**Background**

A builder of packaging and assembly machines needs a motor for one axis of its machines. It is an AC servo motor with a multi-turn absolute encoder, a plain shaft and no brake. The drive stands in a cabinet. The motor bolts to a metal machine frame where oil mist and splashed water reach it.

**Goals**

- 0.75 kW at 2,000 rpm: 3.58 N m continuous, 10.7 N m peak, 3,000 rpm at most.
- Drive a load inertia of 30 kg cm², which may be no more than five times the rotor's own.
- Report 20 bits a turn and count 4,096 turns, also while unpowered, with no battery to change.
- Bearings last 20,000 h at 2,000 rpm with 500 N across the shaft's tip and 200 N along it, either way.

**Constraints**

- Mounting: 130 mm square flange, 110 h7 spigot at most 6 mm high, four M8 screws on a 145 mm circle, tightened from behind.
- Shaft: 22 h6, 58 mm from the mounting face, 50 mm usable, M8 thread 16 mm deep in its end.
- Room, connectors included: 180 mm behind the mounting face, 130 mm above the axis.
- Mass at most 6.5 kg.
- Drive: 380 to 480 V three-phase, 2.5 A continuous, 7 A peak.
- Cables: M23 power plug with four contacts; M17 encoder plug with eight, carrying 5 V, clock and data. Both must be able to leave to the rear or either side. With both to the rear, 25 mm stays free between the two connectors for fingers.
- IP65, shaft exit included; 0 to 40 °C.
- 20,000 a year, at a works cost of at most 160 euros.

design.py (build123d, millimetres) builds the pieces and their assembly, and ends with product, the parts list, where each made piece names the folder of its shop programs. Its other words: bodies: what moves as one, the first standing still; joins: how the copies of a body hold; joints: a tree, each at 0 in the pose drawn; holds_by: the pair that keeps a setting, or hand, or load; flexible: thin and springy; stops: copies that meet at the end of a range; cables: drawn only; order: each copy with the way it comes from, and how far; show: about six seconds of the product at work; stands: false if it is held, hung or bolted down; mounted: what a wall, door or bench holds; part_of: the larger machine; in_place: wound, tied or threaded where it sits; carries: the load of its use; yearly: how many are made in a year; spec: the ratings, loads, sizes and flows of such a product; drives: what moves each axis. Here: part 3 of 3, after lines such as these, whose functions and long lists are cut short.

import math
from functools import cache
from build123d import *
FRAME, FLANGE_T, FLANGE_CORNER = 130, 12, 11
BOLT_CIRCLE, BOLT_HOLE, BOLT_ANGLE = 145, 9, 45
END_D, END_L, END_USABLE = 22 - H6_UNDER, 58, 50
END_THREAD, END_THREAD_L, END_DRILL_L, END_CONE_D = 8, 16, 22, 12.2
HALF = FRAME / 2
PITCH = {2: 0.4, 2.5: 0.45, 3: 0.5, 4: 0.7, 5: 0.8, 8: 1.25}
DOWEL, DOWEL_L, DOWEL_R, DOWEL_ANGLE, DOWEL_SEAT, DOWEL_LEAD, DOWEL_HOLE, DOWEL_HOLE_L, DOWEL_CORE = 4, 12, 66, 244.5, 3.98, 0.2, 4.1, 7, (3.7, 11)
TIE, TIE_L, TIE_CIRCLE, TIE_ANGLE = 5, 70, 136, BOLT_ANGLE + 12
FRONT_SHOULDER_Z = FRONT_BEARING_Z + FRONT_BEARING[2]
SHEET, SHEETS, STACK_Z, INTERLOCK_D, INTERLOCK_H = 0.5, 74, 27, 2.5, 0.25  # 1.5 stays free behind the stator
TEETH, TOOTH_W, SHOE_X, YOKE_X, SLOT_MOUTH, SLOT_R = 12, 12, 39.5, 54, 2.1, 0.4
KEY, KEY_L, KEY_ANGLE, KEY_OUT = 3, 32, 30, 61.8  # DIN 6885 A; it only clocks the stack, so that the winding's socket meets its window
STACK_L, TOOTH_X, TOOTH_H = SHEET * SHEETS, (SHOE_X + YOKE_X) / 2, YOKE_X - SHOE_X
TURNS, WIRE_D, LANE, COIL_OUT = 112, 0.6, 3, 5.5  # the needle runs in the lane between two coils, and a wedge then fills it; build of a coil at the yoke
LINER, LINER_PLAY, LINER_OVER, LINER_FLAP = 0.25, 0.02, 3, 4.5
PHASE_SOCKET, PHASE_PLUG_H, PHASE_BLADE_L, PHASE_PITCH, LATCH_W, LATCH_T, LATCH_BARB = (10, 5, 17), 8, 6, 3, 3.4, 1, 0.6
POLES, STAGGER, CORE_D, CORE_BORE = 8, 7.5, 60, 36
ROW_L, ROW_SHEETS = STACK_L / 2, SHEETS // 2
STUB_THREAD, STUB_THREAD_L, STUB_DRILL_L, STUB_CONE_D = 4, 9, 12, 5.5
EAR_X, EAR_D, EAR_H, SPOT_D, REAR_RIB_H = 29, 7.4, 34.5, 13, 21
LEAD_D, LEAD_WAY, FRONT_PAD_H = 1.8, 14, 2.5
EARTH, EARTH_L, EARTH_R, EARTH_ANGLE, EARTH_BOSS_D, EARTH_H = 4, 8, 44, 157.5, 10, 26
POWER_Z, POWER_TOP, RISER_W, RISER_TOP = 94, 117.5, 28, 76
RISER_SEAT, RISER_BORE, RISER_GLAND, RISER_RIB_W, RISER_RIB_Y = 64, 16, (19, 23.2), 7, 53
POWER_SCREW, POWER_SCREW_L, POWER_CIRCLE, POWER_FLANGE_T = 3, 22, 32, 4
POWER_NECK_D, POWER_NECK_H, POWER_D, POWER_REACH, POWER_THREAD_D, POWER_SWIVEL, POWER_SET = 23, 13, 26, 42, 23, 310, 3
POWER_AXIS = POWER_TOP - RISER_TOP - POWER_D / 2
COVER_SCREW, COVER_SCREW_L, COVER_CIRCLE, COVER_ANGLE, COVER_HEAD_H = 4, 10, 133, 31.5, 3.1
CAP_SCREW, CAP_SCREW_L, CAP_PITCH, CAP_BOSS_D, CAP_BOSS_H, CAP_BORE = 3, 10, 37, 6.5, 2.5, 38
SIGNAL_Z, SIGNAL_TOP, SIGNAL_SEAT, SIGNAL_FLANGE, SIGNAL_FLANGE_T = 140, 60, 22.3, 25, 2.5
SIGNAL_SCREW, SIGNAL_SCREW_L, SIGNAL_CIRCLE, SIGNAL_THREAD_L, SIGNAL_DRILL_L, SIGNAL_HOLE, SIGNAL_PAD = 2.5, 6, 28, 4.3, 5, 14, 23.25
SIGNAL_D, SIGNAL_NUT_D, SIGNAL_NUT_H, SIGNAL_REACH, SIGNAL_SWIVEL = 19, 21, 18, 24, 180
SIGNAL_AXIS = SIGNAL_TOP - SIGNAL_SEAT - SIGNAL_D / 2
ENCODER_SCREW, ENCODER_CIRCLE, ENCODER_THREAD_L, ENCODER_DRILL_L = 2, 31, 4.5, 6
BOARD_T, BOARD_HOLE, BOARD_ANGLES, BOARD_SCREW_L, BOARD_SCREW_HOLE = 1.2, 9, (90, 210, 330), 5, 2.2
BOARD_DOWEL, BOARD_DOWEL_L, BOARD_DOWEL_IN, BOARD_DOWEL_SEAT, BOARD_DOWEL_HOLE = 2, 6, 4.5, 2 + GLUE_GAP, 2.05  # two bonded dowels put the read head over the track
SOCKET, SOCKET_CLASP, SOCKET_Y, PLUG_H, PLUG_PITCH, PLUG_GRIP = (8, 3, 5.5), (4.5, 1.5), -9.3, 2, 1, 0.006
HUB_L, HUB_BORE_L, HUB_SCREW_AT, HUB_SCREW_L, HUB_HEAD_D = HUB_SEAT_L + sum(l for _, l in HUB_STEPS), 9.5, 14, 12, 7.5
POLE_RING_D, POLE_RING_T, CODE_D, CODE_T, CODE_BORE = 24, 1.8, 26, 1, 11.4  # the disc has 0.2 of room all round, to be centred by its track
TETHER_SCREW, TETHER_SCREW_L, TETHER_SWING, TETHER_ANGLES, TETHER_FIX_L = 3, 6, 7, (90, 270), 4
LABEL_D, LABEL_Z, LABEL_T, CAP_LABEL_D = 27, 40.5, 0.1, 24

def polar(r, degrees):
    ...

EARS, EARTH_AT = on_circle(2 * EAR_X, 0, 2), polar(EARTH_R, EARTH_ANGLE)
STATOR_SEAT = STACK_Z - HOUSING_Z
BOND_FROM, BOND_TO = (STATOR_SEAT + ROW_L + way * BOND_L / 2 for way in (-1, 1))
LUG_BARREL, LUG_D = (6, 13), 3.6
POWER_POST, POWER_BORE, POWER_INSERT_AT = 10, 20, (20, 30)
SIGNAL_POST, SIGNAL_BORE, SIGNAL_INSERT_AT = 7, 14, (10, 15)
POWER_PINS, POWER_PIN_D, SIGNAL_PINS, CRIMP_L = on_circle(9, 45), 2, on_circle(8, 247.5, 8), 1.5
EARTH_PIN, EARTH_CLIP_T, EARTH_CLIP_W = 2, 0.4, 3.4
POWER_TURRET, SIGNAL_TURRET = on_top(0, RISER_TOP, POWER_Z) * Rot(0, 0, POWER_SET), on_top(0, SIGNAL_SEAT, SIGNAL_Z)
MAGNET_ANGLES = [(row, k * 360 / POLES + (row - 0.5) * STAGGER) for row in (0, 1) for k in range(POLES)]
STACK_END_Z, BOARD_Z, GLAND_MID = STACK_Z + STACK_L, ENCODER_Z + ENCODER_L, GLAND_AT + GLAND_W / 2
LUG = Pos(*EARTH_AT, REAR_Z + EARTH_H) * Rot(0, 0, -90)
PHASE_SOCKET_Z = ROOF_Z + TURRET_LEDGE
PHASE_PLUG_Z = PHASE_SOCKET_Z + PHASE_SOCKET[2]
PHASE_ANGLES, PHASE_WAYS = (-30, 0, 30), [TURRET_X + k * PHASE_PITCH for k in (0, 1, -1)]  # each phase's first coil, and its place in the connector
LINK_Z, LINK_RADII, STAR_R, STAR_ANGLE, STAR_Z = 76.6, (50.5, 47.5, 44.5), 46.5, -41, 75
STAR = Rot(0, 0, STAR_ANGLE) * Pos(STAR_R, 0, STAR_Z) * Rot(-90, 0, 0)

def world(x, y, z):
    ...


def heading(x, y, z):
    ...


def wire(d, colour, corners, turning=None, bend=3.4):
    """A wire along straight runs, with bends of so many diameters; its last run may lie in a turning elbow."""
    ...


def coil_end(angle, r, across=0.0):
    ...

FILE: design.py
def over_coils(angle, r, last):
    """Out of the coil at that angle, and round behind the coil ends as far as the angle last."""
    x, y, z = coil_end(angle, r, 3)
    return [(x, y, z), (x, y, LINK_Z), *[(*polar(r, a), LINK_Z) for a in range(angle + 15, last + 1, 15)]]


def link(angle, r):
    x, y, z = coil_end(angle + 90, r, -3)
    return wire(LINK_D, "yellow", [*over_coils(angle, r, angle + 75), (x, y, LINK_Z), (x, y, z)])


def star_lead(angle, r, across):
    into = [tuple((STAR * Pos(across, 0, z)).position) for z in (-2, 3)]
    return wire(LINK_D, "yellow", [*over_coils(angle, r, STAR_ANGLE - 15), *into])


def tail(angle, r):
    """From a phase's first coil, under the roof and up the turret into the socket."""
    x, y, z = coil_end(angle, r, -angle / 10)
    under = [(x, y, LINK_Z), (*polar(r, angle / 2), LINK_Z), (r, 0, LINK_Z)] if angle else []
    return wire(LINK_D, "yellow", [(x, y, z), *under, (r, 0, PHASE_SOCKET_Z)], bend=3.2)


def to_pin(turret, pin, axis, insert_at):
    """Up the neck of an elbow, round its bend, and into the crimp barrel of that pin."""
    x, up = pin
    return [tuple((turret * Pos(x, y, axis + up)).position) for y in (0.8 * up, CRIMP_L - insert_at)]


# Slack: the phases have enough for the swivel and to draw their plug, and the earth lead has the most, so that it tears last; the harness lets the cap be lifted
PHASE_TOP_Z, PHASE_TURNS, PHASE_LEVELS = 111.2, (20, 22, 18), (99.5, 102.5, 96)
EARTH_LOOP = ((EARTH_AT[0], -12), (-54, -12), (-54, 29), (-20, 47))
SIGNAL_LOOP, SIGNAL_LEVEL = ((12, SOCKET_Y), (12, -2), (-12, -2), (-12, 6)), 147


def power_wire(colour, corners, pin):
    rise, end = to_pin(POWER_TURRET, POWER_PINS[pin], POWER_AXIS, POWER_INSERT_AT[0])
    return wire(LEAD_D, colour, [*corners(rise[0]), (rise[0], RISER_RIB_Y - 3, rise[2]), rise, end], "power elbow")


def phase_lead(colour, phase, pin):
    r, level = PHASE_WAYS[phase], PHASE_LEVELS[phase]
    out = [(r, 0, PHASE_PLUG_Z + PHASE_PLUG_H), (r, 0, PHASE_TOP_Z), (r, PHASE_TURNS[phase], PHASE_TOP_Z)]
    return power_wire(colour, lambda x: [*out, (20, EAR_X + 4, level), (x, EAR_X + 4, level)], pin)


def earth_lead(colour, pin):
    start = (LUG * Pos(LUG_BARREL[1] - 1, 0, LUG_D / 2 + 0.1)).position
    return power_wire(colour, lambda x: [tuple(start), *[(*p, start.Z) for p in EARTH_LOOP]], pin)


def signal_wire(colour, place, pin):
    """From a way of the plug, counted from 0, to the receptacle's pin of that number."""
    x, level = (place - 2.5) * PLUG_PITCH, SIGNAL_LEVEL - place * PLUG_PITCH
    rise, end = to_pin(SIGNAL_TURRET, SIGNAL_PINS[pin - 1], SIGNAL_AXIS, SIGNAL_INSERT_AT[0])
    loop = [(*p, level) for p in ((x, SOCKET_Y), *SIGNAL_LOOP)]
    return wire(SIGNAL_WIRE_D, colour, [(x, SOCKET_Y, BOARD_Z + BOARD_T + SOCKET[2] + PLUG_H), *loop, (rise[0], 13, rise[2]), rise, end], "signal elbow")


def copies(name, count, first=1):
    return [f"{name}-{k}" for k in range(first, first + count)]


def put(names, way, travel):
    return {"put": [names] if isinstance(names, str) else names, "from": way, "travel": travel}


def one_by_one(names, way, travel):
    return [put(name, way, travel) for name in names]


def thread(d, pitch, length):
    return [{"male": True, "d": d, "pitch": pitch, "from": [0, 0, 0], "to": [0, 0, -length]}]


LINK_D, SIGNAL_WIRE_D = 1, 0.8
FRONT, REAR, ABOVE = [0, -1, 0], [0, 1, 0], [0, 0, 1]
PAINT, BLACK, DARK_STEEL = "#3c3f3e paint", "#1d1d1f paint", "blackened steel"
STATOR_SHEETS, ROTOR_SHEETS, MAGNETS = copies("Stator lamination", SHEETS), copies("Rotor lamination", SHEETS), copies("Magnet", 2 * POLES)
FRONT_INSULATORS, REAR_INSULATORS, COILS, WEDGES = copies("Insulator", TEETH), copies("Insulator", TEETH, TEETH + 1), copies("Coil", TEETH), copies("Slot wedge", TEETH)
LINERS, PACKS = copies("Slot liner", TEETH), (ROTOR_SHEETS[:ROW_SHEETS], ROTOR_SHEETS[ROW_SHEETS:])
BONDED = [name for k, name in enumerate(STATOR_SHEETS) if BOND_FROM <= STATOR_SEAT + k * SHEET < BOND_TO]
POWER_UNIT, SIGNAL_UNIT = ["Power base-1", "Power elbow-1", "Power insert-1", "Earth clip-1"], ["Signal base-1", "Signal elbow-1", "Signal insert-1"]
POWER_SOCKET = "M23 angled swivel power receptacle with friction detent, 4 crimp contacts, earth contact bonded to the shell, 630 V 20 A, IP65"
SIGNAL_SOCKET = "M17 angled swivel signal receptacle with friction detent, 8 contacts, 60 V 3 A, IP65, 25 mm flange"
POWER_RANGE, SIGNAL_RANGE = [way * POWER_SWIVEL / 2 - POWER_SET for way in (-1, 1)], [way * SIGNAL_SWIVEL / 2 for way in (-1, 1)]
LOCKED = {"Shaft-1": {"Hub screw": 1}, "Rear shield-1": {"Tie screw": 4, "Cover screw": 4, "Wing screw": 2}, "Rear cover-1": {"Cap screw": 4},
          "Encoder body-1": {"Board screw": 3, "Tether screw": 2}, "Encoder cap-1": {"Signal screw": 4}}
RATED_NM, PEAK_NM, TOP_RPM = 3.58, 10.7, 3000

product = {
    "name": "AC servo motor, 130 mm flange, 0.75 kW",
    "yearly": 20000,
    "pieces": {
        "Front shield": {"folder": "front_shield", "material": "aluminium A380", "finish": "aluminium"},
        "Housing": {"folder": "housing", "material": "aluminium 6063-T6", "finish": PAINT, "inside": "aluminium"},
        "Rear shield": {"folder": "rear_shield", "material": "aluminium A380", "finish": PAINT},
        "Rear cover": {"folder": "rear_cover", "material": "aluminium A380", "finish": PAINT},
        "Encoder cap": {"folder": "encoder_cap", "material": "aluminium A380", "finish": PAINT},
        "Riser": {"folder": "riser", "material": "aluminium A380", "finish": BLACK},
        "Stator lamination": {"folder": "stator_lamination", "material": "electrical steel M400-50A", "finish": "steel"},
        "Insulator": {"folder": "insulator", "material": "PBT-GF30 V0", "finish": "#e3d9b4 plastic"},
        "Slot liner": {"bought": f"slot insulation film {LINER} x {STACK_L + 2 * LINER_OVER:g}, aramid and polyester, class F, from the roll", "material": "PET", "finish": "#f2f0e6 plastic"},
        "Coil": {"bought": f"enamelled copper winding wire {WIRE_D} mm, grade 2, {TURNS} turns", "material": "copper", "finish": "copper", "grams": 36},
        "Slot wedge": {"folder": "slot_wedge", "material": "PBT-GF30 V0", "finish": "#e3d9b4 plastic"},
        "Stator key": {"bought": f"parallel key DIN 6885 A {KEY} x {KEY} x {KEY_L}", "material": "steel C45", "finish": "steel"},
        "Star joint": {"bought": "insulated closed-end crimp terminal for enamelled wire, 0.75 mm2", "material": "copper", "finish": "white plastic", "grams": 0.5},
        "Lead ring": {"folder": "lead_ring", "material": "PBT-GF30 V0", "finish": "#e3d9b4 plastic"},
        "Phase socket": {"bought": "keyed wire-to-wire socket, 3 ways at 3 mm, with crimp contacts, 600 V 7 A, 125 C", "material": "PA6 V0", "finish": "black plastic", "grams": 1},
        "Phase plug": {"bought": "keyed latching plug, 3 ways at 3 mm, with crimp contacts for 0.75 mm2, 600 V 7 A, 125 C", "material": "PA6 V0", "finish": "black plastic", "grams": 1},
        "Shaft": {"folder": "shaft", "material": "alloy steel 42CrMo4", "finish": "steel"},
        "Balance disc": {"folder": "balance_disc", "material": "stainless steel 304", "finish": "stainless steel"},
        "Rotor lamination": {"folder": "rotor_lamination", "material": "electrical steel M400-50A", "finish": "steel"},
        "Magnet": {"bought": "NdFeB N38SH arc magnet 23 x 18 x 5.5, nickel plated", "finish": "nickel", "grams": 14.2},
        "Rotor wrap": {"bought": "aramid roving, wound wet with epoxy", "finish": "#d9cf8f plastic", "grams": 3, "flexible": True},  # limp while wound, rigid once cured
        "Balance ring": {"folder": "balance_ring", "material": "sintered stainless steel", "finish": "stainless steel"},
        "Putty": {"bought": "epoxy balancing putty", "finish": "#6f7f72 plastic", "grams": 0.4},
        "Front bearing inner": {"bought": "BEARING 6305", "grams": 65},
        "Front bearing outer": {"bought": "BEARING 6305", "grams": 167},
        "Rear bearing inner": {"bought": "BEARING 6204", "grams": 32},
        "Rear bearing outer": {"bought": "BEARING 6204", "grams": 74},
        "Bore circlip": {"bought": "DIN 472 circlip 62 x 2", "material": "spring steel", "finish": DARK_STEEL, "flexible": True},
        "Shaft circlip": {"bought": "DIN 471 circlip 25 x 1.2", "material": "spring steel", "finish": DARK_STEEL, "flexible": True},
        "Wave spring": {"bought": "bearing preload wave washer 46 x 39 x 0.5, four waves, free height 3.4, 130 N at 2.5", "material": "spring steel", "finish": DARK_STEEL, "flexible": True},
        "Bearing O-ring": {"bought": "ORING 47x1.5", "material": "rubber FKM"},
        "Oil seal": {"bought": "radial shaft seal DIN 3760 AS 25 x 40 x 7, NBR", "material": "rubber NBR", "finish": "black rubber", "grams": 9},
        "Shield O-ring": {"bought": "ORING 121x1.5", "material": "rubber NBR"},
        "Cover O-ring": {"bought": "O-ring 133 x 1.5, NBR 70", "material": "rubber NBR", "finish": "black rubber"},
        "Cap O-ring": {"bought": "ORING 40x1.5", "material": "rubber NBR"},
        "Riser O-ring": {"bought": "ORING 20x1.5", "material": "rubber NBR"},
        "Signal O-ring": {"bought": "ORING 17x1.5", "material": "rubber NBR"},
        "Frame dowel": {"bought": f"ISO2338 {DOWEL}x{DOWEL_L}"},
        "Tie screw": {"bought": f"ISO4762 M{TIE}x{TIE_L}", "finish": DARK_STEEL},
        "Cover screw": {"bought": f"ISO10642 M{COVER_SCREW}x{COVER_SCREW_L}", "finish": DARK_STEEL},
        "Cap screw": {"bought": f"ISO4762 M{CAP_SCREW}x{CAP_SCREW_L}", "finish": DARK_STEEL},
        "Connector screw": {"bought": f"button head socket screw with serrated head for earthing, M{POWER_SCREW} x {POWER_SCREW_L}, black zinc-nickel", "material": "bolt steel 23MnB4", "finish": DARK_STEEL,
                            "threads": thread(POWER_SCREW, PITCH[POWER_SCREW], POWER_SCREW_L)},
        "Signal screw": {"bought": f"ISO4762 M{SIGNAL_SCREW}x{SIGNAL_SCREW_L}", "finish": DARK_STEEL},
        "Lead bush": {"bought": "insulating cable sleeve with collar, for a 14 mm hole", "material": "silicone", "finish": "black rubber"},
        "Earth lug": {"bought": "DIN 46237 ring terminal M4, 0.5 to 1 mm2", "material": "copper", "finish": "tin"},
        "Earth washer": {"bought": "serrated lock washer DIN 6798 A 4.3", "material": "spring steel", "finish": "zinc steel"},
        "Earth screw": {"bought": f"ISO7045 M{EARTH}x{EARTH_L}"},
        "Power base": {"bought": POWER_SOCKET, "material": "zinc", "finish": BLACK, "grams": 30},
        "Power elbow": {"bought": POWER_SOCKET, "material": "zinc", "finish": BLACK, "grams": 65},
        "Power insert": {"bought": POWER_SOCKET, "finish": "#c8742a plastic", "grams": 8},
        "Earth clip": {"bought": POWER_SOCKET, "material": "phosphor bronze", "finish": "nickel"},
        "Dust cap": {"bought": "push-on dust cap for an M23 thread", "material": "LDPE", "finish": "#ece8dc plastic"},
        "Signal base": {"bought": SIGNAL_SOCKET, "material": "zinc", "finish": "nickel", "grams": 11},
        "Signal elbow": {"bought": SIGNAL_SOCKET, "material": "zinc", "finish": BLACK, "grams": 35},
        "Signal insert": {"bought": SIGNAL_SOCKET, "finish": "#2f6f4a plastic", "grams": 2},
        "Encoder body": {"folder": "encoder_body", "material": "aluminium 6061-T6", "finish": "aluminium"},
        "Encoder hub": {"folder": "encoder_hub", "material": "stainless steel 303", "finish": "stainless steel"},
        "Encoder bearing inner": {"bought": "BEARING 6801", "grams": 2},
        "Encoder bearing outer": {"bought": "BEARING 6801", "grams": 4},
        "Encoder spring": {"bought": "bearing preload wave washer 20.7 x 17 x 0.2, three waves, free height 1.6, 10 N at 1", "material": "spring steel", "finish": DARK_STEEL, "flexible": True},
        "Hub circlip": {"bought": "snap ring for shafts SW 12 x 1, a circlip without lugs", "material": "spring steel", "finish": DARK_STEEL, "flexible": True},
        "Counter magnet": {"bought": "bonded NdFeB ring magnet 24 x 15 x 1.8, two poles", "finish": "dark grey plastic", "grams": 3},
        "Code disc": {"bought": f"reflective glass code disc {CODE_D} x {CODE_BORE} x {CODE_T}, absolute track and centring ring", "material": "glass", "finish": "chrome", "grams": 1},
        "Hub screw": {"bought": f"ISO4762 M{STUB_THREAD}x{HUB_SCREW_L}"},
        "Encoder board": {"folder": "encoder_board", "material": "FR4", "finish": "green plastic"},
        "Board dowel": {"bought": f"ISO2338 {BOARD_DOWEL}x{BOARD_DOWEL_L}"},
        "Board screw": {"bought": f"ISO7045 M{ENCODER_SCREW}x{BOARD_SCREW_L}"},
        "Board socket": {"bought": "Molex Pico-Clasp header 501331-0607, 6 ways, 50 V 1 A, 105 C", "finish": "#efe9d8 plastic", "grams": 0.2},
        "Harness plug": {"bought": "Molex Pico-Clasp keyed plug 501330-0600, 6 ways, 50 V 1 A, 105 C", "finish": "white plastic", "grams": 0.1},
        "Tether": {"folder": "tether", "material": "stainless spring steel 301", "finish": "stainless steel"},
        "Tether screw": {"bought": f"ISO7045 M{ENCODER_SCREW}x{TETHER_FIX_L}"},
        "Wing washer": {"bought": f"ISO7089 M{TETHER_SCREW}"},
        "Wing screw": {"bought": f"ISO7045 M{TETHER_SCREW}x{TETHER_SCREW_L}"},
        "Shaft net": {"bought": "protective mesh sleeve for 15 to 25 mm, cut to 50", "material": "LDPE", "finish": "#0f74d6 plastic", "flexible": True},
        "Label": {"bought": "self-adhesive polyester warning label, 27 mm round", "finish": "white plastic", "grams": 0.1},
        "Rating label": {"bought": "self-adhesive polyester rating label 46 x 34", "finish": "#c9cacc plastic", "grams": 0.2},
        "Cap label": {"bought": f"self-adhesive polyester hot-surface label ISO 7010 W017, {CAP_LABEL_D} mm round, for 120 C", "finish": "yellow plastic", "grams": 0.1},
    },
    "bodies": {
        "stator": ["Front shield-1"],
        "rotor": ["Shaft-1", "Balance disc-1", *ROTOR_SHEETS, *MAGNETS, *copies("Rotor wrap", 2), "Balance ring-1", "Putty-1", "Front bearing inner-1", "Rear bearing inner-1", "Shaft circlip-1",
                  "Encoder hub-1", *copies("Encoder bearing inner", 2), "Hub circlip-1", "Counter magnet-1", "Code disc-1", "Hub screw-1", "Shaft net-1"],
        "power elbow": [*POWER_UNIT[1:], "Dust cap-1"],
        "signal elbow": SIGNAL_UNIT[1:],
    },
    "joins": [
        *[[a, b, "weld"] for a, b in zip(STATOR_SHEETS, STATOR_SHEETS[1:])],  # TIG seams down the four grooves
        # A bonded shrink fit. The lands centre the stack, and alone would let go at 85 C. The epoxy cures in the housing at 130 C, so it fills the
        # seat at its widest and is squeezed at every working temperature; at peak torque it bears 0.03 MPa. The first sheets lie over the relief.
        *[[sheet, "Housing-1", "glue" if sheet in BONDED else "press"] for sheet in STATOR_SHEETS[3:]],
        *[[name, STATOR_SHEETS[end], "glue"] for names, end in ((FRONT_INSULATORS, 0), (REAR_INSULATORS, -1)) for name in names],  # impregnating varnish
        *[[name, under, "glue"] for names in (FRONT_INSULATORS, REAR_INSULATORS) for name, under in zip(COILS, names)],
        *[[liner, name, "glue"] for names in (COILS, WEDGES) for liner, name in zip(LINERS, names)],
        *[["Lead ring-1", name, "glue"] for name in REAR_INSULATORS],
        ["Phase socket-1", "Lead ring-1", "glue"],  # epoxy, once the winding is varnished
        ["Phase plug-1", "Phase socket-1", "snap"],
        ["Stator key-1", "Housing-1", "glue"],
        *[[name, "Housing-1", "press"] for name in copies("Frame dowel", 2)],
        ["Balance disc-1", "Shaft-1", "glue"],  # flat on the collar, with the core pressed up behind it
        *[[a, b, "press"] for pack in PACKS for a, b in zip(pack, pack[1:])],  # interlocked in the die
        *[[name, "Shaft-1", "press"] for name in (*ROTOR_SHEETS, "Balance ring-1")],  # over a straight knurl
        *[[name, "Shaft-1", "press"] for name in ("Front bearing inner-1", "Rear bearing inner-1")],
        ["Shaft net-1", "Shaft-1", "press"],  # stretched on for shipping, and pulled off before use, like the dust cap
        *[[name, PACKS[row][ROW_SHEETS // 2], "glue"] for name, (row, _) in zip(MAGNETS, MAGNET_ANGLES)],
        *[[f"Rotor wrap-{row + 1}", name, "glue"] for name, (row, _) in zip(MAGNETS, MAGNET_ANGLES)],
        ["Putty-1", "Balance ring-1", "glue"],

        ["Front bearing outer-1", "Front shield-1", "glue"],  # retaining compound, so that the ring neither creeps nor shifts in the hot seat
        ["Shaft circlip-1", "Shaft-1", "snap"],
        ["Bore circlip-1", "Front shield-1", "snap"],
        ["Oil seal-1", "Front shield-1", "press"],
        ["Lead bush-1", "Rear shield-1", "press"],
        ["Dust cap-1", "Power elbow-1", "press"],
        *[[name, "Encoder hub-1", "press"] for name in copies("Encoder bearing inner", 2)],
        *[[name, "Encoder body-1", "glue"] for name in copies("Encoder bearing outer", 2)],  # set while their spring holds them apart
        ["Hub circlip-1", "Encoder hub-1", "snap"],
        ["Counter magnet-1", "Encoder hub-1", "glue"],
        # The disc lies in wet UV adhesive on its shoulder. With the hub turning in its own bearings it is nudged under a camera until its track runs true
        # to 0.002 (40 arc seconds), and is then cured. The finished encoder is run against a reference, and what error is left is stored in its memory.
        ["Code disc-1", "Encoder hub-1", "glue"],
        *[[name, "Encoder body-1", "glue"] for name in copies("Board dowel", 2)],  # retaining compound for 150 C, as nothing covers their ends
        # Medium thread locker, which the key undoes; the earth screw and the power receptacle's screws stay bare and lock by their serrations
        *[[name, into, "glue"] for into, screws in LOCKED.items() for screw, count in screws.items() for name in copies(screw, count)],
        ["Board socket-1", "Encoder board-1", "solder"],
        ["Harness plug-1", "Board socket-1", "press"],
        *[[name, "Housing-1", "glue"] for name in ("Label-1", "Rating label-1")],
        ["Cap label-1", "Encoder cap-1", "glue"],
    ],
    "joints": [
        {"name": "shaft", "type": "hinge", "on": "stator", "moves": "rotor", "at": world(0, 0, FRONT_SHOULDER_Z), "axis": FRONT},
        {"name": "power swivel", "type": "hinge", "on": "stator", "moves": "power elbow", "at": world(0, RISER_TOP + POWER_NECK_H, POWER_Z), "axis": ABOVE,
         "range": POWER_RANGE, "holds_by": POWER_UNIT[:2]},
        {"name": "signal swivel", "type": "hinge", "on": "stator", "moves": "signal elbow", "at": world(0, SIGNAL_SEAT + SIGNAL_FLANGE_T, SIGNAL_Z), "axis": ABOVE,
         "range": SIGNAL_RANGE, "holds_by": SIGNAL_UNIT[:2]},
    ],
    "stops": [{"joint": joint, "at": end, "between": unit[:2]} for joint, ends, unit in (("power swivel", POWER_RANGE, POWER_UNIT), ("signal swivel", SIGNAL_RANGE, SIGNAL_UNIT)) for end in ends],
    "drives": [{"joint": "shaft", "by": ["Coil-1", "Magnet-1"], "rated": RATED_NM, "peak": PEAK_NM, "speed": TOP_RPM * 6, "brake": False}],
    # Rails, both from the drive in its cabinet:
    #   U, V, W: 400 V three-phase, 2.1 A rated, 6.6 A peak; power receptacle (20 A) -> three 0.75 mm2 leads -> keyed plug and socket (7 A) -> four coils a phase, linked in series -> star joint
    #   PE: the receptacle's fourth contact -> green-yellow lead -> earth lug, on a bare boss of the rear shield;
    #       the earth clip bonds the elbow to that contact, and four serrated screws in bare threads bond the base to the shield
    #   5 V, 0.15 A: signal receptacle pins 1 and 2 -> harness -> encoder board; clock on pins 6 and 4, data on pins 5 and 8
    # No brake, fan or temperature sensor. Fuses, current limit and I2t guard are the drive's; the stop button acts on its safe torque off, which cuts U, V and W.
    # Tails, links and star joint are sleeved, and varnished in under the lead ring; the crimp contacts of plug and socket are left out
    "cables": [
        phase_lead("red", 2, 0), phase_lead("blue", 0, 3), phase_lead("black", 1, 1), earth_lead("#8fbf2a", EARTH_PIN),
        *[tail(first, r) for first, r in zip(PHASE_ANGLES, PHASE_WAYS)],
        *[link(first + k * 90, r) for first, r in zip(PHASE_ANGLES, LINK_RADII) for k in range(3)],
        *[star_lead(first - 90, r, across) for first, r, across in zip(PHASE_ANGLES, LINK_RADII, (1, 0, -1))],
        *[signal_wire(colour, place, pin) for place, (colour, pin) in enumerate((("red", 1), ("black", 2), ("green", 6), ("yellow", 4), ("blue", 5), ("white", 8)))],
    ],
    "order": [
        {"put": ["Front shield-1"]},
        put(["Front bearing outer-1", "Front bearing inner-1"], REAR, 25),
        put("Bore circlip-1", REAR, 10),
        put("Shield O-ring-1", REAR, 10),
        {"group": "rotor", "steps": [
            *[{"group": name, "steps": [{"put": pack[:1]}, *one_by_one(pack[1:], way, 10)]} for name, pack, way in zip(("front pack", "rear pack"), PACKS, (REAR, FRONT))],  # stacked in the die
            {"put": ["Shaft-1"]},
            *one_by_one(["Balance disc-1", "@front pack", "@rear pack", "Balance ring-1"], REAR, 100),
            *[put(name, heading(*polar(1, angle), 0), 15) for name, (_, angle) in zip(MAGNETS, MAGNET_ANGLES)],
            *[{"put": [name], "in_place": "wound"} for name in copies("Rotor wrap", 2)],
            put("Putty-1", REAR, 10),
            put(["Rear bearing inner-1", "Rear bearing outer-1"], REAR, 40)]},
        put("@rotor", REAR, 85),
        put("Shaft circlip-1", FRONT, 65),
        put("Oil seal-1", FRONT, 65),  # over a sleeve that carries its lips past the shoulder
        {"group": "stator", "steps": [
            {"group": "core", "steps": [
                {"put": STATOR_SHEETS[:1]},
                *one_by_one(STATOR_SHEETS[1:], REAR, 10),
                put(FRONT_INSULATORS, FRONT, 15),
                put(REAR_INSULATORS, REAR, 15),
                put(LINERS, REAR, 60),
                {"put": COILS, "in_place": "wound"},
                put(WEDGES, REAR, 55),
                put("Star joint-1", REAR, 10),
                put("Lead ring-1", REAR, 10),
                put("Phase socket-1", REAR, 15)]},
            {"put": ["Housing-1"]},
            put("Frame dowel-1", FRONT, 10),
            put("Frame dowel-2", REAR, 10),
            put("Stator key-1", REAR, 45),
            put("@core", REAR, 60)]},
        put("@stator", REAR, 105),
        put("Wave spring-1", REAR, 25),
        {"group": "rear end", "steps": [{"put": ["Rear shield-1"]}, put("Shield O-ring-2", FRONT, 10), put("Bearing O-ring-1", FRONT, 30)]},
        put("@rear end", REAR, 55),
        put(copies("Tie screw", 4), FRONT, 80),
        put("Lead bush-1", ABOVE, 15),
        put("Riser O-ring-1", ABOVE, 20),
        put("Riser-1", ABOVE, 20),
        put("Riser O-ring-2", ABOVE, 10),
        put("Power base-1", ABOVE, 20),  # the receptacle comes in one piece, and its elbow is swivelled aside to reach each screw
        put(copies("Connector screw", 4), ABOVE, 25),
        put(POWER_UNIT[1:], ABOVE, 20),
        put("Phase plug-1", REAR, 20),  # plug and lug come on the receptacle's leads, and have passed down the bush
        put("Earth lug-1", REAR, 20),
        put("Earth washer-1", REAR, 20),
        put("Earth screw-1", REAR, 25),
        {"group": "encoder", "steps": [
            {"group": "spindle", "steps": [
                {"put": ["Encoder hub-1"]},
                put(["Encoder bearing inner-2", "Encoder bearing outer-2"], FRONT, 20),
                put("Encoder spring-1", FRONT, 15),
                put(["Encoder bearing inner-1", "Encoder bearing outer-1"], FRONT, 15),
                put("Hub circlip-1", FRONT, 10),
                put("Counter magnet-1", REAR, 10)]},
            {"group": "board", "steps": [{"put": ["Encoder board-1"]}, put("Board socket-1", REAR, 10)]},
            {"put": ["Encoder body-1"]},
            put(copies("Board dowel", 2), REAR, 10),
            put("@spindle", REAR, 25),
            put("Code disc-1", REAR, 10),
            put("@board", REAR, 10),
            put(copies("Board screw", 3), REAR, 10),
            put("Tether-1", FRONT, 10),
            put(copies("Tether screw", 2), FRONT, 10)]},
        put("@encoder", REAR, 15),
        put("Hub screw-1", REAR, 30),
        put(copies("Wing washer", 2), REAR, 10),
        put(copies("Wing screw", 2), REAR, 15),
        {"group": "cover", "steps": [{"put": ["Rear cover-1"]}, put("Cover O-ring-1", FRONT, 10)]},
        put("@cover", REAR, 35),
        put(copies("Cover screw", 4), REAR, 15),
        put("Harness plug-1", REAR, 10),
        {"group": "cap", "steps": [{"put": ["Encoder cap-1"]}, put("Cap O-ring-1", FRONT, 10), put("Signal O-ring-1", ABOVE, 10),
                                   put("Signal base-1", ABOVE, 10),  # it too comes in one piece, and is swivelled aside for its rear screws
                                   put(copies("Signal screw", 4), ABOVE, 15), put(SIGNAL_UNIT[1:], ABOVE, 15)]},
        put("@cap", REAR, 25),
        put(copies("Cap screw", 4), REAR, 40),
        put("Label-1", ABOVE, 10),
        put("Rating label-1", [1, 0, 0], 10),
        put("Cap label-1", REAR, 10),
        put("Dust cap-1", [*polar(1, 90 + POWER_SET), 0], 20),
        put("Shaft net-1", FRONT, 55),
    ],
    "show": [
        {"move": {"power swivel": 90, "signal swivel": -60}, "seconds": 1},
        {"move": {"shaft": 90}, "seconds": 0.5},
        {"move": {"shaft": 180}, "seconds": 0.5},
        {"move": {"shaft": 1080}, "seconds": 2, "steady": True},
        {"move": {"shaft": 720}, "seconds": 1},
        {"move": {"power swivel": 0, "signal swivel": 0}, "seconds": 1},
    ],
    "stands": False,
    "mounted": ["Front shield-1"],
    "part_of": "machine axis",
    "carries": [{"on": ["Shaft-1"], "newtons": 500}],
    "spec": {
        "grams": 5600, "size": [FRAME, None, HALF + POWER_TOP], "volts": 400, "watts": 750, "ip": 65,
        "mates": [["Front shield-1", f"PCD {BOLT_CIRCLE}"], ["Shaft-1", f"M{END_THREAD}"]],
        "loads": [{"joint": "shaft", "newton_metres": PEAK_NM}, {"on": "Shaft-1", "newtons": 200, "way": REAR, "at": world(0, 0, -END_L)}],
    },
}
